**Hand-over after the visit: spring battery clamp**

The customer sells jump leads and starter packs to garages and motorists. They need a one-hand spring clamp for the positive end of a lead, sold without cable. It should go on quickly, bite through oxide and stay on by itself while the engine cranks.

Volume is about 200,000 a year. A black version for the negative end must come from the same tools.

**It must fit**
- Tapered battery posts, 17.5 mm and 15.9 mm at the top, taper 1:9, about 18 mm high, gripped from the side or from above.
- Terminals up to 32 mm across, and thin flat lugs.
- The buyer's 25 mm² cable: 6.5 mm over the strands, 10 mm over the jacket. Buyers fit it themselves with pliers, without solder. People pull clamps off by the lead, so that pull must not reach the electrical joint.

**Targets**
- Current: 500 A for 10 s, with no part of the current path more than 60 K warmer.
- Grip on a 17.5 mm post: at least 50 N, from the side or from above.
- Opening at the nose: at least 50 mm.
- Hand force, fully squeezed, at the middle of the handles: at most 80 N.
- Insulated length for the hand: at least 70 mm on each handle. Bare live metal elsewhere is accepted.
- Shut, it must lie in a 240 x 160 mm compartment.
- Mass: at most 350 g, since it hangs from the post.
- It must still work after a 1 m drop onto concrete, and after a winter in a damp garage with traces of battery acid.

**The maker** is a pressed-metal goods firm. Its tumbler takes only small pieces; anything as long as a hand is brushed singly, so keep long pieces few.

## Design

**What the post and the hand ask for**

The clamp has two working states. On a post, the jaws must press with 50 N and nobody is holding them. Fully squeezed, the same spring is wound furthest, and the hand may feel no more than 80 N. The post wants a strong spring and the hand a soft one, so the spring should gain little moment between the two.

The third load is electrical: 500 A for 10 s through whatever joins cable to post.

**Squeeze to open: levers that do not cross**

With crossed levers, as in pliers, squeezing closes the jaws, and opening them against a spring would mean pulling the handles apart. That takes two hands. I let each jaw stay on the same side as its own handle, so a squeeze opens the clamp and the spring shuts it.

The nose is 83 mm from the pivot. The handles slope 12° each and the grips meet after 40.5°. That opens the steel noses by 2 × 83 × sin 20.25° = 57 mm, and the copper behind them by 53 mm. Handles at 16° would open 10 mm further, but they would wind the spring 8° more, and the hand would feel 84 N.

Shorter jaws would press harder for the same spring. But the cable joint lies behind the teeth and reaches 41 mm back from the insert's rivet, which is 61.5 mm from the pivot. Moving the teeth 20 mm back would push that joint into the spring. The teeth therefore sit about 63 mm out, and a 50 N grip needs 3.2 N m. On a post taken from above the lever is about 76 mm, which asks for 3.8 N m.

**A coil on the pivot**

A compression spring between the handles would stand where the fingers close round the grip, and its ends would tilt 40.5° against each other. A torsion spring on the pivot leaves that space free.

It is 3.8 mm patented spring wire with 4.83 turns on a 24 mm mean diameter. Each leg leaves the front of the coil and sweeps back over it. The coil gives 364 mm of working wire and the swept legs about 69 mm each, some 500 mm in all. The rate is 206,000 × 10.24 / 500 = 4,220 N mm per radian, or about 74 N mm per degree.

Wound up 43° when shut, the spring gives 3.2 N m. On a 17.5 mm post (12.3° open) it gives 4.1 N m, and with the grips together 6.15 N m. Wound up only 31°, it would hold a post from above with 42 N. The bending stress with the grips together is 6,150 / 5.39 = 1,140 MPa, against 0.7 × 1,750 = 1,225 MPa allowed. Wire of 3.5 mm would see 1,460 MPa at the same moment.

The coil is 27.8 mm across and stands a little out of the throat. A PA6 bush of 18 mm on the pivot keeps it in place and off the cable. Wound up, the coil's inside shrinks from 20.2 to about 19.7 mm, so it never locks on the bush.

**Levers: deep channels from thin strip**

If the hand squeezes right at the mouth of the grip, the spring's toe bends the handle there with 68 N × 49 mm = 3.3 N m. A flat strip 23 mm wide and 1.1 mm thick would see 720 MPa and fold. The same sheet as a channel 15 mm deep sees about 27 MPa. The channel also hides the spring legs and the cable.

Strength alone would allow thinner sheet than 1.1 mm; drops are the reason for not going lower. The two levers weigh roughly 170 g, so 1.5 mm sheet would add 60 g and break the 350 g limit.

Both levers are drawn from DC01 strip, trimmed, pierced and zinc plated 8 µm. Drawing asks for one thickness and generous corners: the radius inside between back and walls is 2.5 mm. These are the only two long pieces to brush. They share one outline, but the outer one swells to 28.5 mm at the ears, so that the inner one, 25.7 mm wide, nests with 0.3 mm a side.

**Copper from crimp to tooth**

Crimping the cable to the steel would put the zinc and another joint between cable and post. Instead one copper pressing, 1.2 mm thick, carries both the crimps and the teeth. Its section between them is about 20 mm². At 25 A/mm² copper warms by some 3.2 K a second, or 32 K in 10 s.

The upper jaw has the same teeth without the tail. It is fed only through the steel and the pivot, and takes a smaller share. A braid would even this out, but it would be one more piece to join and to flex.

The teeth are 10.3 mm apart, and the hollow between them is tighter than either post, so a post lies on tooth tips and clears the hollow by 0.5 mm or more. The steel beside it stays about 2 mm clear. For a post taken from above, the front walls have V notches, and the steel stays about 1.4 mm clear. Shut, the copper front walls meet while the steel noses are still 0.4 mm apart, so a thin lug is held by copper.

**A cable the buyer can fit**

The cable runs along the channel beside one spring leg and under the coil, in the hollow of a raised bead. The way is just under 13 mm there. The strands go into a crimp 7.5 mm wide and the jacket into one 13 mm wide, both closed with pliers while the jaws are held open. Two tabs at the end of the handle fold round the jacket and take the pull of the lead.

This rules out dipped handles, because the grip must come off. It is a moulded TPE sleeve, held by its stretch alone, with a collar of 13 mm bore for the cable. From a smooth mouth a finger could slide forward onto live steel, so a rim 4 mm high runs round it. The black version needs only another pigment.

**Rivets that hold and one that turns**

Each insert is held by one 6 mm semi-tubular rivet; the jaw walls, 0.3 mm away on each side, keep it from turning. The pivot is a 6 mm rivet stepped down to 5 mm in the last ear. Its shoulder takes the setting force, so the inner ears stay free. A bolt would need a locked nut to do the same. The rivets are cold headed from C10C and zinc plated.

Nothing is bought finished; strip, wire and granulate come in as stock.

**Putting it together**

1. Lay an insert in each lever and set its rivet.
2. Push the bush into the coil and lay the spring in the inner lever.
3. Press the outer lever down in a fixture, which winds the spring and lines up the four ears.
4. Push the pivot rivet through and roll its end over.
5. Push on the grips.

**Check against the brief**

- Compartment, 240 x 160 mm: met, about 202 x 121 mm.
- Mass, 350 g: met, about 308 g. The full channels, closed inserts and long spring make it no light clamp.
- Opening, 50 mm: met, 53 mm between the copper walls.
- Grip, 50 N: met as drawn, 4.1 N m / 63 mm = 65 N from the side and 4.1 N m / 76 mm = 54 N from above, but **missed** at 44 N from above with a spring whose free angle is 10° on the weak side. On a greased post a hanging lead may work it loose. More preload is limited by the wire: a hard squeeze to 43° already gives 1,175 MPa, and a spring 10° on the strong side passes the allowed stress by about 7 % and may set. Grip and hand force are both close, so samples must show that the moment on the post can be held to 5 %, or 2.8° of free angle, at the cost of setting and checking each spring. That would leave 51 N from above.
- Hand force, 80 N: met as drawn, 6.15 N m / 80 mm = 77 N, but **missed** at 86 N with a spring 10° on the strong side; 2.8° would make it 79 N. Shut, the grips measure about 105 mm across at their middle, so a small hand must start nearer the mouth. A full squeeze 60 mm from the pivot takes 6.15 N m / 60 mm = 103 N; whether the buyer accepts that for small hands is still to be asked, as handles set closer would cost opening.
- 500 A for 10 s: met in the copper strip, 32 K. Tooth contacts, the buyer's crimp and the share that runs through the steel and the pivot are to be tested.
- Posts, terminals and lugs: all fit, the 32 mm terminals between teeth that open to 2 × 63 × sin 20.25° = 44 mm, but an 18 mm high post held from the side touches only one wall of each insert, as these stand 20.5 mm apart. A thin lug is held with only about 42 N.
- Cable, 25 mm²: met for room, as the 10 mm jacket has 10.6 mm at the tightest place, beside the spring's toe. A thicker one with a 12.7 mm jacket lies partly on the toe and passes the collar, but rubs under the coil with the jaws open. The pull on the folded tabs is to be tested.
- Insulated length, 70 mm: met, 73 mm between the rim and the collar.
- Drop, damp and acid: to be tested.
- Black version: met, same tools.

design.py (build123d, millimetres) builds the pieces and their assembly, and ends with product, the parts list, where each made piece names the folder of its shop programs. Its other words: bodies: what moves as one, the first standing still; joins: how the copies of a body hold; joints: a tree, each at 0 in the pose drawn; stops: copies that meet at the end of a range; springs: their two ends; order: each copy with the way it comes from, and how far; show: about six seconds of the product at work; stands: false if it is held, hung or bolted down; set: formed after fitting; yearly: how many are made in a year; spec: the ratings, loads, sizes and flows of such a product.

FILE: design.py
"""Spring battery clamp, 500 A: two drawn steel levers on a rivet, copper jaws, soft grips."""
from functools import cache
from math import acos, cos, degrees, radians, sin, tan

from build123d import *


# Levers from the side: the pivot is the origin, x runs to the nose, the shut jaws meet on z = 0
SHEET = 1.1
EDGE_R = 3.6  # between back and walls
NOSE_X, NOSE_R = 83, 7
JAW_ANGLE, NECK_ANGLE, HANDLE_ANGLE = 5, 30, 12  # slopes of the back
HOLLOW, HOLLOW_R = Vector(15, 17.8), 185  # where jaw and neck run into each other
SHOULDER_R = 12
JAW_RIVET_X = 61.5
BEAD_HEIGHT, BEAD_R, BEAD_BLEND = 1.6, 16, 4  # raised; the cable passes the coil in its hollow
BEAD_FROM, BEAD_TO = 9, 28.5  # slopes of the back at the bead's ends
BACK_HOLE_D = 6.5  # in the rear end of the bead; clears an M6 screw, for a cable that ends in a lug
NOTCH_WIDTH, NOTCH_DEPTH = 17, 2
LIP, BITE_LIP = 0.3, 0.1  # how far steel and copper end short of the middle: the copper closes first
# Edge of the walls (x, z, radius): throat, ear, rear scallop, cusp, front scallop, step, flank, lip
WALL_EDGE = [(-19.5, 24.9, 45), (-3, -13.5, 9.3), (29.5, 8.7, 35), (50.5, LIP, 2), (62, 5, 30), (73, 5.3, 0.8), (74.5, 3, 3), (80, LIP, 2)]

# Handles: distances from the pivot, along the handle and square to it
HANDLE_BACK = 35
HANDLE_END, HANDLE_HEIGHT, HANDLE_END_HEIGHT, HANDLE_END_R = 112, 15, 14, 2  # heights at the grip's mouth and at the end
CLASP_LENGTH, CLASP_SLOT, CLASP_ROOT = 11, 3, 5  # the walls end in tabs, to fold round the cable's jacket and take its pull

# Grips: straight, where the stretched sleeve bows by half a millimetre
GRIP_FROM, GRIP_AXIS = 41, 26.8  # the mouth's place on the handle
GRIP_LENGTH, COLLAR_LENGTH, COLLAR_D, GRIP_ROUND = 85, 8, 16.5, 1.4
GRIP_MOUTH, GRIP_REAR = (27.5, 19.6, 6.5), (21, 19.6, 8.5)  # width, height, corner radius
GRIP_RIM = 4  # length and height of the rim round the mouth, which keeps fingers off the steel
CABLE_WAY, SHOULDER_WALL = 13, 2  # for a cable of 25 or 35 mm2, to 12.7 over its jacket
GRIP_STRETCH = (0.4, 0.6)  # the bore is smaller than the handle by this all round, at its mouth and at its end
GRIP_BELLY = 2  # of the bore, between the handle's edges
RIB_COUNT, RIB_WIDTH, RIB_HEIGHT, RIB_FROM, RIB_TO = 8, 3.8, 0.4, 6, 70

# Levers from above (x, half width, radius): jaws and handles are alike, the outer lever swells round the ears
OUTER_WIDTH, EAR_FRONT, EAR_REAR, JAW_FROM, PLAN_R = 28.5, 25, 16, 48, 100
EAR_PLAY = 0.3  # a side
INNER_WIDTH = OUTER_WIDTH - 2 * (SHEET + EAR_PLAY)
HANDLE_WIDTH, HANDLE_END_WIDTH = 23, 15.4  # at the grip's mouth and at the end
NECK_TAPER = (OUTER_WIDTH - HANDLE_WIDTH) / 2 / (GRIP_FROM - EAR_REAR)
TAPER = (HANDLE_WIDTH - HANDLE_END_WIDTH) / 2 / (HANDLE_END - GRIP_FROM)
OUTER_PLAN = ((JAW_FROM, INNER_WIDTH / 2, PLAN_R), (EAR_FRONT, OUTER_WIDTH / 2, PLAN_R), (-EAR_REAR, OUTER_WIDTH / 2, PLAN_R))
INNER_PLAN = ((-EAR_REAR - (SHEET + EAR_PLAY) / NECK_TAPER, INNER_WIDTH / 2, PLAN_R),)

# Inserts: x from the rivet toward the nose, z up from the jaw's floor. The lower one has a tail for the cable,
# whose tabs are closed with the jaws open, by pliers that reach round the lever's back
COPPER, COPPER_R = 1.2, 3.6  # strip, and the radius between floor and walls
INSERT_WIDTH = INNER_WIDTH - 2 * (SHEET + EAR_PLAY)  # the jaw's walls keep it from turning
INSERT_FRONT, INSERT_REAR, TAIL_END = 16.5, -8, -41
STRAND_WIDTH, JACKET_WIDTH = 7.5 + 2 * COPPER, 13 + 2 * COPPER  # crimps for 25 to 35 mm2; upright, not flared
# From above (x, half width, radius), and the floor (x, z, radius): the crimps lie in the bead, which is their anvil
INSERT_PLAN = [(INSERT_FRONT, INSERT_WIDTH / 2, 4.8), (-5, INSERT_WIDTH / 2, 5), (-14, STRAND_WIDTH / 2, 10), (-25.5, STRAND_WIDTH / 2, 15), (-33, JACKET_WIDTH / 2, 10)]
INSERT_FLOOR = [(-12, 0, 12), (-18.5, -1.8, 20), (TAIL_END - 5, -3.9)]
# Edge of the walls (x, z, radius). The hollow is tighter than battery posts of 15.9 and 17.5 (EN 50342, taper 1:9), so both teeth bite
TOOTH = (7.5, 12, 0.4)  # the teeth of both jaws are alike and reach the middle, to close on a flat lug
TEETH = [(INSERT_REAR, 5.5), (-2.8, 12.3, 0.4), (2.3, 7.8, 6), TOOTH, (12, 5.5, 0.6), (14, 5.5, 0.6)]
TABS = [(TAIL_END, 13, 1.5), (-32, 13, 1.5), (-32, 2.5, 1), (-24.5, 2.5, 1), (-24.5, 10, 1.5), (-14.5, 10.5, 1.5), (-14.5, 4.5, 1)]  # jacket, strands
BITE_WIDTH, BITE_DEPTH = 7, 2  # a notch in the front wall, whose corners bite a post from above

# Rivets. Head: diameter, height. Tip: diameter, bore, diameter once rolled over
RIVET_D, RIVET_PLAY = 6, 0.2
HEAD_RIM, BORE_DEPTH = 1.2, 1
PIVOT_HEAD, PIVOT_TIP = (10, 2), (5, 3.6, 7)
JAW_HEAD, JAW_TIP = (12, 4), (RIVET_D, 4.2, 9)  # tip
PIVOT_TIP_HOLE, RIVET_HOLE = PIVOT_TIP[0] + RIVET_PLAY, RIVET_D + RIVET_PLAY

# Torsion spring of patented wire, EN 10270-1 SH: the coil bears on a bush on the rivet, each toe lies flat on its handle's floor
WIRE, COIL_R, COIL_PITCH, COIL_TURNS = 3.8, 12, 4, 5  # a coil that bears the full squeeze stands a little out of the throat
PRELOAD = 43  # degrees wound up when shut
KNEE_AT, HEEL_AT, TOE_LENGTH, LEG_R = (-18, 19), 85, 10, 16  # each leg leaves the coil's front and sweeps back over it
BUSH_D, BUSH_BORE, BUSH_LENGTH, BUSH_WALL, BUSH_DRAFT = 18, RIVET_D + 0.3, 22, 1.6, 0.6  # the coil's arbor, a tenth under its inside
GATE_FLAT = 0.7  # depth of a flat along the bush; the coil bridges it and clears the gate's vestige, however the bush turns
COIL_X = (BUSH_D + WIRE) / 2 - COIL_R + 0.1  # the legs draw the coil back against the bush

LEAN, PIVOT_HEIGHT = 23, 41.8
OPENING = 40.5  # until the grips meet, on the ends of the steel handles
ON_POST = 12.3  # as wide as a battery post holds the teeth apart


def polar(length, angle):
    return Vector(length, 0).rotate(Axis.Z, angle)


def on_handle(along, above):
    return Vector(-along, above).rotate(Axis.Z, -HANDLE_ANGLE)


def half_width(along):
    """Of a handle, under its grip."""
    return HANDLE_WIDTH / 2 - (along - GRIP_FROM) * TAPER


def on_jaw(x):
    return Vector(x, HOLLOW.Y - (x - HOLLOW.X) * tan(radians(JAW_ANGLE)))


def bite_height(x):
    """Over the jaw's floor, of the plane where the inserts' front walls meet."""
    return (on_jaw(JAW_RIVET_X).Y - BITE_LIP - x * sin(radians(JAW_ANGLE))) / cos(radians(JAW_ANGLE)) - SHEET


def on_hollow(slope, depth=0):
    """The point under the hollow of the back, where that has the given slope."""
    return HOLLOW_CENTRE - polar(HOLLOW_R + depth, 90 - slope)


def spot(point):
    """A point of the side view, in space."""
    return Vector(point.X, 0, point.Y)


def xy(point, *radius):
    return (point.X, point.Y, *radius)


HOLLOW_CENTRE = HOLLOW + polar(HOLLOW_R / cos(radians(NECK_ANGLE - JAW_ANGLE) / 2), 90 - (NECK_ANGLE + JAW_ANGLE) / 2)
SHOULDER = HOLLOW + polar((HANDLE_BACK - HOLLOW.dot(on_handle(0, 1))) / sin(radians(NECK_ANGLE - HANDLE_ANGLE)), 180 - NECK_ANGLE)
HANDLE = Plane.XY.rotated((0, HANDLE_ANGLE, 0))
JAW_SEAT = Plane(spot(on_jaw(JAW_RIVET_X)), x_dir=spot(polar(1, -JAW_ANGLE)), z_dir=spot(polar(1, 90 - JAW_ANGLE)))
BACK_HOLE = Plane(spot(on_hollow(BEAD_TO)), z_dir=spot(polar(1, 90 - BEAD_TO)))
NOTCH = [(-NOTCH_WIDTH / 2, -LIP), (NOTCH_WIDTH / 2, -LIP), (NOTCH_WIDTH / 2 - 1, NOTCH_DEPTH, 1), (1 - NOTCH_WIDTH / 2, NOTCH_DEPTH, 1)]
BITE_TOP = bite_height(INSERT_FRONT)
ON_JAW = Location(JAW_SEAT)
IN_JAW = ON_JAW * Pos(0, 0, -SHEET) * Rot(180, 0, 0)
ON_HANDLE = Location(Plane(spot(on_handle(GRIP_FROM, GRIP_AXIS)), x_dir=(0, 1, 0), z_dir=-HANDLE.x_dir))
UP = (Align.CENTER, Align.CENTER, Align.MIN)

# A leg of the spring: root on the coil, knee, heel, tip. The toe runs beside the wall
KNEE = on_handle(*KNEE_AT) - Vector(COIL_X, 0)
HEEL, TIP = (on_handle(along, HANDLE_BACK - SHEET - WIRE / 2) + Vector(-COIL_X, 0, half_width(along) - EDGE_R) for along in (HEEL_AT, HEEL_AT + TOE_LENGTH))
LEG_ROOT = KNEE.get_angle(Vector(1, 0)) - degrees(acos(COIL_R / KNEE.length))
COIL_ANGLE = 360 * COIL_TURNS + 2 * LEG_ROOT
COIL_END = Vector(0, 0, COIL_PITCH * COIL_ANGLE / 720)
LEG = [polar(COIL_R, LEG_ROOT) + COIL_END, KNEE + COIL_END, HEEL, TIP]


def both_sides(half):
    """Corners (x, y, ...) and their mirror images about the x axis."""
    return [*half, *((x, -y, *radius) for x, y, *radius in reversed(half))]


def rounded(corners):
    """A polygon from corners (x, y) or (x, y, radius)."""
    with BuildSketch() as outline:
        with BuildLine():
            Polyline([tuple(corner[:2]) for corner in corners], close=True)
        make_face()
        for x, y, radius in (corner for corner in corners if len(corner) == 3):
            fillet(outline.vertices().sort_by_distance((x, y, 0))[0], radius)
    return outline.sketch


def bead(radius):
    """The round-ended ridge that stiffens the back."""
    ends = [Plane(spot(on_hollow(slope, BEAD_R - BEAD_HEIGHT)), x_dir=(0, 1, 0), z_dir=spot(polar(way, -slope))) for slope, way in ((BEAD_FROM, 1), (BEAD_TO, -1))]
    with BuildPart() as ridge:
        with BuildSketch(ends[0]):
            Circle(radius)
        revolve(axis=Axis(spot(HOLLOW_CENTRE), (0, 1, 0)), revolution_arc=BEAD_TO - BEAD_FROM)
        with Locations(*ends):
            Sphere(radius, arc_size1=0, align=UP)
        Box(2 * HANDLE_END, INNER_WIDTH - 2 * EDGE_R, 2 * HANDLE_END, mode=Mode.INTERSECT)
    return ridge.part


@cache
def lever_form(plan, inset=0):
    """The solid that a lever's outside, or inset by the sheet its inside, wraps; it runs on past the trimmed edges."""
    rear, low = HANDLE_END + 10, -16
    chin = (low - NOSE_X * sin(radians(HANDLE_ANGLE))) / cos(radians(HANDLE_ANGLE))
    side = [(NOSE_X, chin), xy(on_jaw(NOSE_X), NOSE_R), xy(HOLLOW, HOLLOW_R), xy(SHOULDER, SHOULDER_R), xy(on_handle(rear, HANDLE_BACK)), xy(on_handle(rear, low))]
    half = [(NOSE_X + 10, INNER_WIDTH / 2), *plan, (-GRIP_FROM, HANDLE_WIDTH / 2, PLAN_R), (-rear - 10, half_width(rear + 10))]
    half = [(x, y - inset, *radius) for x, y, *radius in half]
    with BuildPart() as form:
        with BuildSketch(Plane.XZ):
            add(rounded(side))
            if inset:
                offset(amount=-inset, kind=Kind.INTERSECTION)
        extrude(amount=OUTER_WIDTH, both=True)
        with BuildSketch(HANDLE):
            add(rounded(both_sides(half)))
        extrude(amount=NOSE_X, both=True, mode=Mode.INTERSECT)
        walls = form.faces().filter_by(lambda face: abs(face.normal_at().Y) > 0.9).edges()
        back = form.faces().filter_by(lambda face: face.normal_at().dot(HANDLE.z_dir) > 0.1).edges()
        fillet([edge for edge in walls if edge in back], EDGE_R - inset)
        add(bead(BEAD_R - inset))
        fillet(form.edges(Select.NEW), BEAD_BLEND + inset)
    return form.part


@cache
def trim():
    """What the trimming die leaves standing, seen from the side."""
    handle_end = [xy(on_handle(HANDLE_END, HANDLE_BACK + 5)), xy(on_handle(HANDLE_END, HANDLE_BACK - HANDLE_END_HEIGHT), HANDLE_END_R)]
    with BuildPart() as kept:
        with BuildSketch(Plane.XZ):
            add(rounded([*handle_end, *WALL_EDGE, (NOSE_X + 5, LIP), (NOSE_X + 5, HANDLE_BACK)]))
            with Locations(on_handle(HANDLE_END - CLASP_LENGTH - CLASP_SLOT / 2, HANDLE_BACK - HANDLE_END_HEIGHT)):
                SlotOverall(2 * (HANDLE_END_HEIGHT - CLASP_ROOT), CLASP_SLOT, 90 - HANDLE_ANGLE, mode=Mode.SUBTRACT)
        extrude(amount=OUTER_WIDTH, both=True)
    return kept.part


def lever(plan, near_hole):
    with BuildPart() as part:
        add(lever_form(plan))
        add(lever_form(plan, SHEET), mode=Mode.SUBTRACT)
        add(trim(), mode=Mode.INTERSECT)
        with BuildSketch(Plane.YZ.offset(NOSE_X)):
            add(rounded(NOTCH))
        extrude(amount=EDGE_R, dir=-HANDLE.x_dir, mode=Mode.SUBTRACT)
        for hole, way in ((near_hole, 1), (RIVET_HOLE, -1)):
            with BuildSketch(Plane.XZ):
                Circle(hole / 2)
            extrude(amount=way * OUTER_WIDTH, mode=Mode.SUBTRACT)
        for plane, hole in ((JAW_SEAT, RIVET_HOLE), (BACK_HOLE, BACK_HOLE_D)):
            with Locations(plane):
                Hole(hole / 2, 4 * SHEET)
    return part.part


def make_outer_lever():
    return lever(OUTER_PLAN, PIVOT_TIP_HOLE)


def make_inner_lever():
    return lever(INNER_PLAN, RIVET_HOLE)


@cache
def insert_form(inset=0):
    """The solid that an insert's outside, or inset by the strip its inside, wraps; it runs on past the trimmed edges."""
    rear, top = INSERT_FLOOR[-1][0], BITE_TOP + 6
    with BuildPart() as form:
        with BuildSketch(Plane.XZ):
            add(rounded([(rear, top + 2 * inset), (INSERT_FRONT + 5, top + 2 * inset), (INSERT_FRONT + 5, 0), *INSERT_FLOOR]))
            if inset:
                offset(amount=-inset, kind=Kind.INTERSECTION)
        extrude(amount=INSERT_WIDTH, both=True)
        with BuildSketch():
            add(rounded(both_sides([*INSERT_PLAN, (rear - 5, JACKET_WIDTH / 2)])))
            if inset:
                offset(amount=-inset, kind=Kind.INTERSECTION)
        extrude(amount=2 * top, both=True, mode=Mode.INTERSECT)
        walls = form.faces().filter_by(lambda face: abs(face.normal_at().Z) < 0.1 and face.normal_at().X > -0.9).edges()
        floor = form.faces().filter_by(lambda face: face.normal_at().Z < -0.9).edges()
        fillet([edge for edge in walls if edge in floor], COPPER_R - inset)
    return form.part


def insert(edge):
    """A copper trough with its side walls trimmed to that edge. Its walls run on from the teeth to the crimps, so there is no neck."""
    front = [*((x, bite_height(x)) for x in (edge[-1][0], INSERT_FRONT + 1)), (INSERT_FRONT + 1, -BITE_TOP)]
    with BuildPart() as part:
        add(insert_form())
        add(insert_form(COPPER), mode=Mode.SUBTRACT)
        with BuildSketch(Plane.XZ):
            add(rounded([(edge[0][0], -BITE_TOP), *edge, *front]))
        extrude(amount=INSERT_WIDTH, both=True, mode=Mode.INTERSECT)
        with BuildSketch(Plane.YZ.offset(INSERT_FRONT)):
            add(rounded([(-BITE_WIDTH, BITE_TOP + BITE_DEPTH), (0, BITE_TOP - BITE_DEPTH, 1), (BITE_WIDTH, BITE_TOP + BITE_DEPTH)]))
        extrude(amount=-2 * COPPER, mode=Mode.SUBTRACT)
        Hole(RIVET_HOLE / 2)
    return part.part


def make_jaw_insert():
    return insert(TABS + TEETH)


def make_short_insert():
    return insert(TEETH)


def shank(head_d, tip_d, grip):
    """A rivet's outline from under its head to the far face of what it holds; a thinner tip gives it a shoulder."""
    shoulder = [(RIVET_D / 2, SHEET - grip), (tip_d / 2, SHEET - grip)] if tip_d < RIVET_D else []
    return [(head_d / 2, 0), (RIVET_D / 2, 0), *shoulder, (tip_d / 2, -grip)]


def rivet(head, tip, grip, straight):
    """A semi-tubular rivet, its head on z = 0. The tip is rolled over, or as headed stands straight by that length."""
    (head_d, head_h), (tip_d, bore, roll_d) = head, tip
    roll, floor = (roll_d - bore) / 4, BORE_DEPTH - grip
    with BuildPart() as part:
        with BuildSketch(Plane.XZ):
            with BuildLine():
                TangentArc((0, head_h), (head_d / 2, HEAD_RIM), tangent=(1, 0))
                Polyline((head_d / 2, HEAD_RIM), *shank(head_d, tip_d, grip))
                if straight:
                    Polyline((tip_d / 2, -grip), (tip_d / 2, -grip - straight), (bore / 2, -grip - straight), (bore / 2, -grip))
                else:
                    Line((tip_d / 2, -grip), (roll_d / 2, -grip))
                    ThreePointArc((roll_d / 2, -grip), (bore / 2 + roll, -grip - roll), (bore / 2, -grip))
                Polyline((bore / 2, -grip), (bore / 2, floor), (0, floor + bore / 4), (0, head_h))
            make_face()
        revolve(axis=Axis.Z)
    return part.part


def make_pivot_rivet(straight=0):
    """Its shoulder takes the setting force, so the near outer ear is fast and the inner ears stay free."""
    return rivet(PIVOT_HEAD, PIVOT_TIP, OUTER_WIDTH, straight)


def make_jaw_rivet(straight=0):
    return rivet(JAW_HEAD, JAW_TIP, SHEET + COPPER, straight)


def make_spring():
    """The coil lies along z; each leg runs along one side of its handle's floor and leaves the other to the cable."""
    with BuildPart() as spring:
        with BuildLine() as path:
            add(Helix(COIL_PITCH, 2 * COIL_END.Z, COIL_R, -COIL_END, mode=Mode.PRIVATE).rotate(Axis.Z, -LEG_ROOT))
            for turn in (0, 180):
                FilletPolyline([corner.rotate(Axis.X, turn) for corner in LEG], radius=LEG_R)
        with BuildSketch(Plane(TIP, z_dir=TIP - HEEL)):
            Circle(WIRE / 2)
        sweep(path=path.wire(), is_frenet=True)
    return spring.part


def make_spring_bush():
    """A hub and a rim on a web, cored from both ends; the rim keeps its wall behind the gate's flat."""
    end = BUSH_LENGTH / 2
    draft = end * tan(radians(BUSH_DRAFT))
    hub, rim = BUSH_BORE / 2 + BUSH_WALL, BUSH_D / 2 - BUSH_WALL
    with BuildPart() as pocket:
        with BuildSketch(Plane.XZ):
            add(rounded([(hub, end), (hub + draft, BUSH_WALL / 2), (rim - draft, BUSH_WALL / 2), (rim, end)]))
        revolve(axis=Axis.Z)
        split(bisect_by=Plane((rim - GATE_FLAT, 0, end), z_dir=spot(polar(-1, -BUSH_DRAFT))))
        fillet(pocket.faces().sort_by(Axis.X)[-1].edges().sort_by(Axis.Z)[1:3], BUSH_WALL)
        fillet(pocket.edges().group_by(Axis.Z)[0], BUSH_WALL / 2)
    with BuildPart() as bush:
        with BuildSketch(Plane.XZ):
            add(rounded([(BUSH_BORE / 2, 0), (BUSH_D / 2, 0), (BUSH_D / 2 - draft, end), (BUSH_BORE / 2 + draft, end)]))
        revolve(axis=Axis.Z)
        split(bisect_by=Plane((BUSH_D / 2 - GATE_FLAT, 0, 0), z_dir=spot(polar(-1, BUSH_DRAFT))))
        add(pocket.part, mode=Mode.SUBTRACT)
        mirror(about=Plane.XY)
    return bush.part


def sleeve(grow):
    """The grip's body along z from its mouth, grown or shrunk all round."""
    with BuildPart() as body:
        for z, (width, height, radius) in ((0, GRIP_MOUTH), (GRIP_LENGTH - COLLAR_LENGTH + grow, GRIP_REAR)):
            with BuildSketch(Plane.XY.offset(z)):
                RectangleRounded(width + 2 * grow, height + 2 * grow, radius + grow)
        loft()
    return body.part


def grip_outside():
    with BuildPart() as rib:
        with BuildSketch(Plane.YZ):
            with Locations((0, RIB_FROM + RIB_WIDTH / 2)):
                Circle(RIB_WIDTH / 2)
                Rectangle(RIB_WIDTH, RIB_TO - RIB_FROM - RIB_WIDTH / 2, align=(Align.CENTER, Align.MIN))
        extrude(amount=GRIP_MOUTH[0])
    with BuildPart() as ribs:
        with PolarLocations(0, RIB_COUNT, 180 / RIB_COUNT):
            add(rib.part)
        add(sleeve(RIB_HEIGHT), mode=Mode.INTERSECT)
    width, height, radius = GRIP_MOUTH
    with BuildPart() as rim:
        with BuildSketch():
            RectangleRounded(width + 2 * GRIP_RIM, height + 2 * GRIP_RIM, radius + GRIP_RIM)
        extrude(amount=GRIP_RIM)
        fillet(rim.edges().group_by(Axis.Z)[-1], GRIP_ROUND)
    with BuildPart() as grip:
        add(sleeve(0))
        fillet(grip.edges().group_by(Axis.Z)[-1], GRIP_ROUND)
        Cylinder(COLLAR_D / 2, GRIP_LENGTH, align=UP)
        add(ribs.part)
        add(rim.part)
    return grip.part


def grip_inside():
    """The bore as moulded, which the handle stretches, and the cable's way through it; the grip's -y is the handle's back."""
    with BuildPart() as room:
        for z, height, stretch in zip((0, GRIP_LENGTH - COLLAR_LENGTH - SHOULDER_WALL), (HANDLE_HEIGHT, HANDLE_END_HEIGHT), GRIP_STRETCH):
            side, back = half_width(GRIP_FROM + z) - stretch, GRIP_AXIS - HANDLE_BACK + stretch
            edge = back + height - 2 * stretch
            with BuildSketch(Plane.XY.offset(z)):
                add(rounded([(-side, back, EDGE_R - stretch), (side, back, EDGE_R - stretch), (side, edge), (0, edge + GRIP_BELLY, 2 * side), (-side, edge)]))
        loft()
        Cylinder(CABLE_WAY / 2, GRIP_LENGTH, align=UP)
    return room.part


def make_grip():
    with BuildPart() as grip:
        add(grip_outside())
        add(grip_inside(), mode=Mode.SUBTRACT)
    return grip.part


UPPER = Pos(0, 0, PIVOT_HEIGHT) * Rot(0, LEAN, 0)
LOWER = UPPER * Rot(180, 0, 0)
ACROSS = Rot(90, 0, 0)
ON_COIL = Pos(COIL_X, 0, 0) * ACROSS

if __name__ == "__main__":
    jaw_rivet, grip = make_jaw_rivet(), make_grip()
    assembly = Compound(children=[
        LOWER * make_inner_lever(),  # Inner lever-1
        UPPER * make_outer_lever(),  # Outer lever-1
        LOWER * IN_JAW * make_jaw_insert(),  # Jaw insert-1
        UPPER * IN_JAW * make_short_insert(),  # Short insert-1
        LOWER * ON_JAW * jaw_rivet,  # Jaw rivet-1
        UPPER * ON_JAW * jaw_rivet,  # Jaw rivet-2
        UPPER * ON_COIL * make_spring(),  # Spring-1
        UPPER * ACROSS * make_spring_bush(),  # Spring bush-1
        UPPER * Pos(0, OUTER_WIDTH / 2, 0) * ACROSS.inverse() * make_pivot_rivet(),  # Pivot rivet-1
        LOWER * ON_HANDLE * grip,  # Grip-1
        UPPER * ON_HANDLE * grip,  # Grip-2
    ])

def up(place):
    return list(Plane(place).z_dir)


def toe_on(place):
    return list((place * ON_COIL * Pos(TIP)).position)


product = {
    "name": "Battery clamp 500 A",
    "yearly": 200000,
    "pieces": {
        "Outer lever": {"folder": "outer_lever", "material": "steel DC01", "finish": "zinc steel"},
        "Inner lever": {"folder": "inner_lever", "material": "steel DC01", "finish": "zinc steel"},
        "Jaw insert": {"folder": "jaw_insert", "material": "copper", "finish": "copper"},
        "Short insert": {"folder": "short_insert", "material": "copper", "finish": "copper"},
        "Jaw rivet": {"folder": "jaw_rivet", "material": "cold-heading steel C10C", "finish": "zinc steel", "set": True},
        "Pivot rivet": {"folder": "pivot_rivet", "material": "cold-heading steel C10C", "finish": "zinc steel", "set": True},
        "Spring": {"folder": "spring", "material": "spring steel", "finish": "zinc steel"},  # patented wire
        "Spring bush": {"folder": "spring_bush", "material": "PA6", "finish": "black plastic"},
        "Grip": {"folder": "grip", "material": "TPE", "finish": "#c0282e plastic"},
    },
    "bodies": {
        "lower": ["Inner lever-1", "Jaw insert-1", "Jaw rivet-1", "Grip-1", "Spring-1", "Spring bush-1"],
        "upper": ["Outer lever-1", "Short insert-1", "Jaw rivet-2", "Grip-2", "Pivot rivet-1"],
    },
    "joins": [
        ["Jaw rivet-1", "Jaw insert-1", "stake"], ["Jaw rivet-1", "Inner lever-1", "stake"],
        ["Jaw rivet-2", "Short insert-1", "stake"], ["Jaw rivet-2", "Outer lever-1", "stake"],
        ["Pivot rivet-1", "Outer lever-1", "stake"],
        ["Grip-1", "Inner lever-1", "press"], ["Grip-2", "Outer lever-1", "press"],
    ],
    "joints": [{"name": "squeeze", "type": "hinge", "on": "lower", "moves": "upper", "at": [0, 0, PIVOT_HEIGHT], "axis": [0, -1, 0], "range": [0, OPENING]}],
    "stops": [
        {"joint": "squeeze", "at": 0, "between": ["Short insert-1", "Jaw insert-1"]},
        {"joint": "squeeze", "at": OPENING, "between": ["Grip-2", "Grip-1"]},
    ],
    "springs": [{"copy": "Spring-1", "from": ["lower", toe_on(LOWER)], "to": ["upper", toe_on(UPPER)]}],
    "order": [
        {"put": ["Inner lever-1"]},
        {"put": ["Jaw insert-1"], "from": up(LOWER * IN_JAW), "travel": 30},
        {"put": ["Jaw rivet-1"], "from": up(LOWER * ON_JAW), "travel": 15},
        {"group": "coil", "steps": [{"put": ["Spring-1"]}, {"put": ["Spring bush-1"], "from": [0, 1, 0], "travel": 30}]},
        {"put": ["@coil"], "from": up(UPPER), "travel": 60},
        {"group": "upper jaw", "steps": [
            {"put": ["Outer lever-1"]},
            {"put": ["Short insert-1"], "from": up(UPPER * IN_JAW), "travel": 30},
            {"put": ["Jaw rivet-2"], "from": up(UPPER * ON_JAW), "travel": 15},
        ]},
        {"put": ["@upper jaw"], "from": up(UPPER), "travel": 60},  # a fixture winds the spring up and holds the ears in line
        {"put": ["Pivot rivet-1"], "from": [0, 1, 0], "travel": 40},
        {"put": ["Grip-1"], "from": up(LOWER * ON_HANDLE), "travel": 80},
        {"put": ["Grip-2"], "from": up(UPPER * ON_HANDLE), "travel": 80},
    ],
    "show": [
        {"move": {"squeeze": 30}, "seconds": 1.5},
        {"move": {"squeeze": ON_POST}, "seconds": 1},
        {"move": {"squeeze": ON_POST}, "seconds": 1},
        {"move": {"squeeze": OPENING}, "seconds": 1.5},
        {"move": {"squeeze": 0}, "seconds": 1},
    ],
    "stands": False,
    "spec": {
        "size": [210, None, None],
        "grams": 308,
        "loads": [  # the hand on a grip, and a taper post that bears on one wall of an insert
            {"on": "Grip-2", "newtons": 100, "way": up(UPPER * Rot(0, 180 + HANDLE_ANGLE, 0))},
            {"on": "Short insert-1", "newtons": 100, "way": up(UPPER * ON_JAW), "at": list((UPPER * IN_JAW * Pos(TOOTH[0], (INSERT_WIDTH - COPPER) / 2, TOOTH[1])).position)},
        ],
    },
}
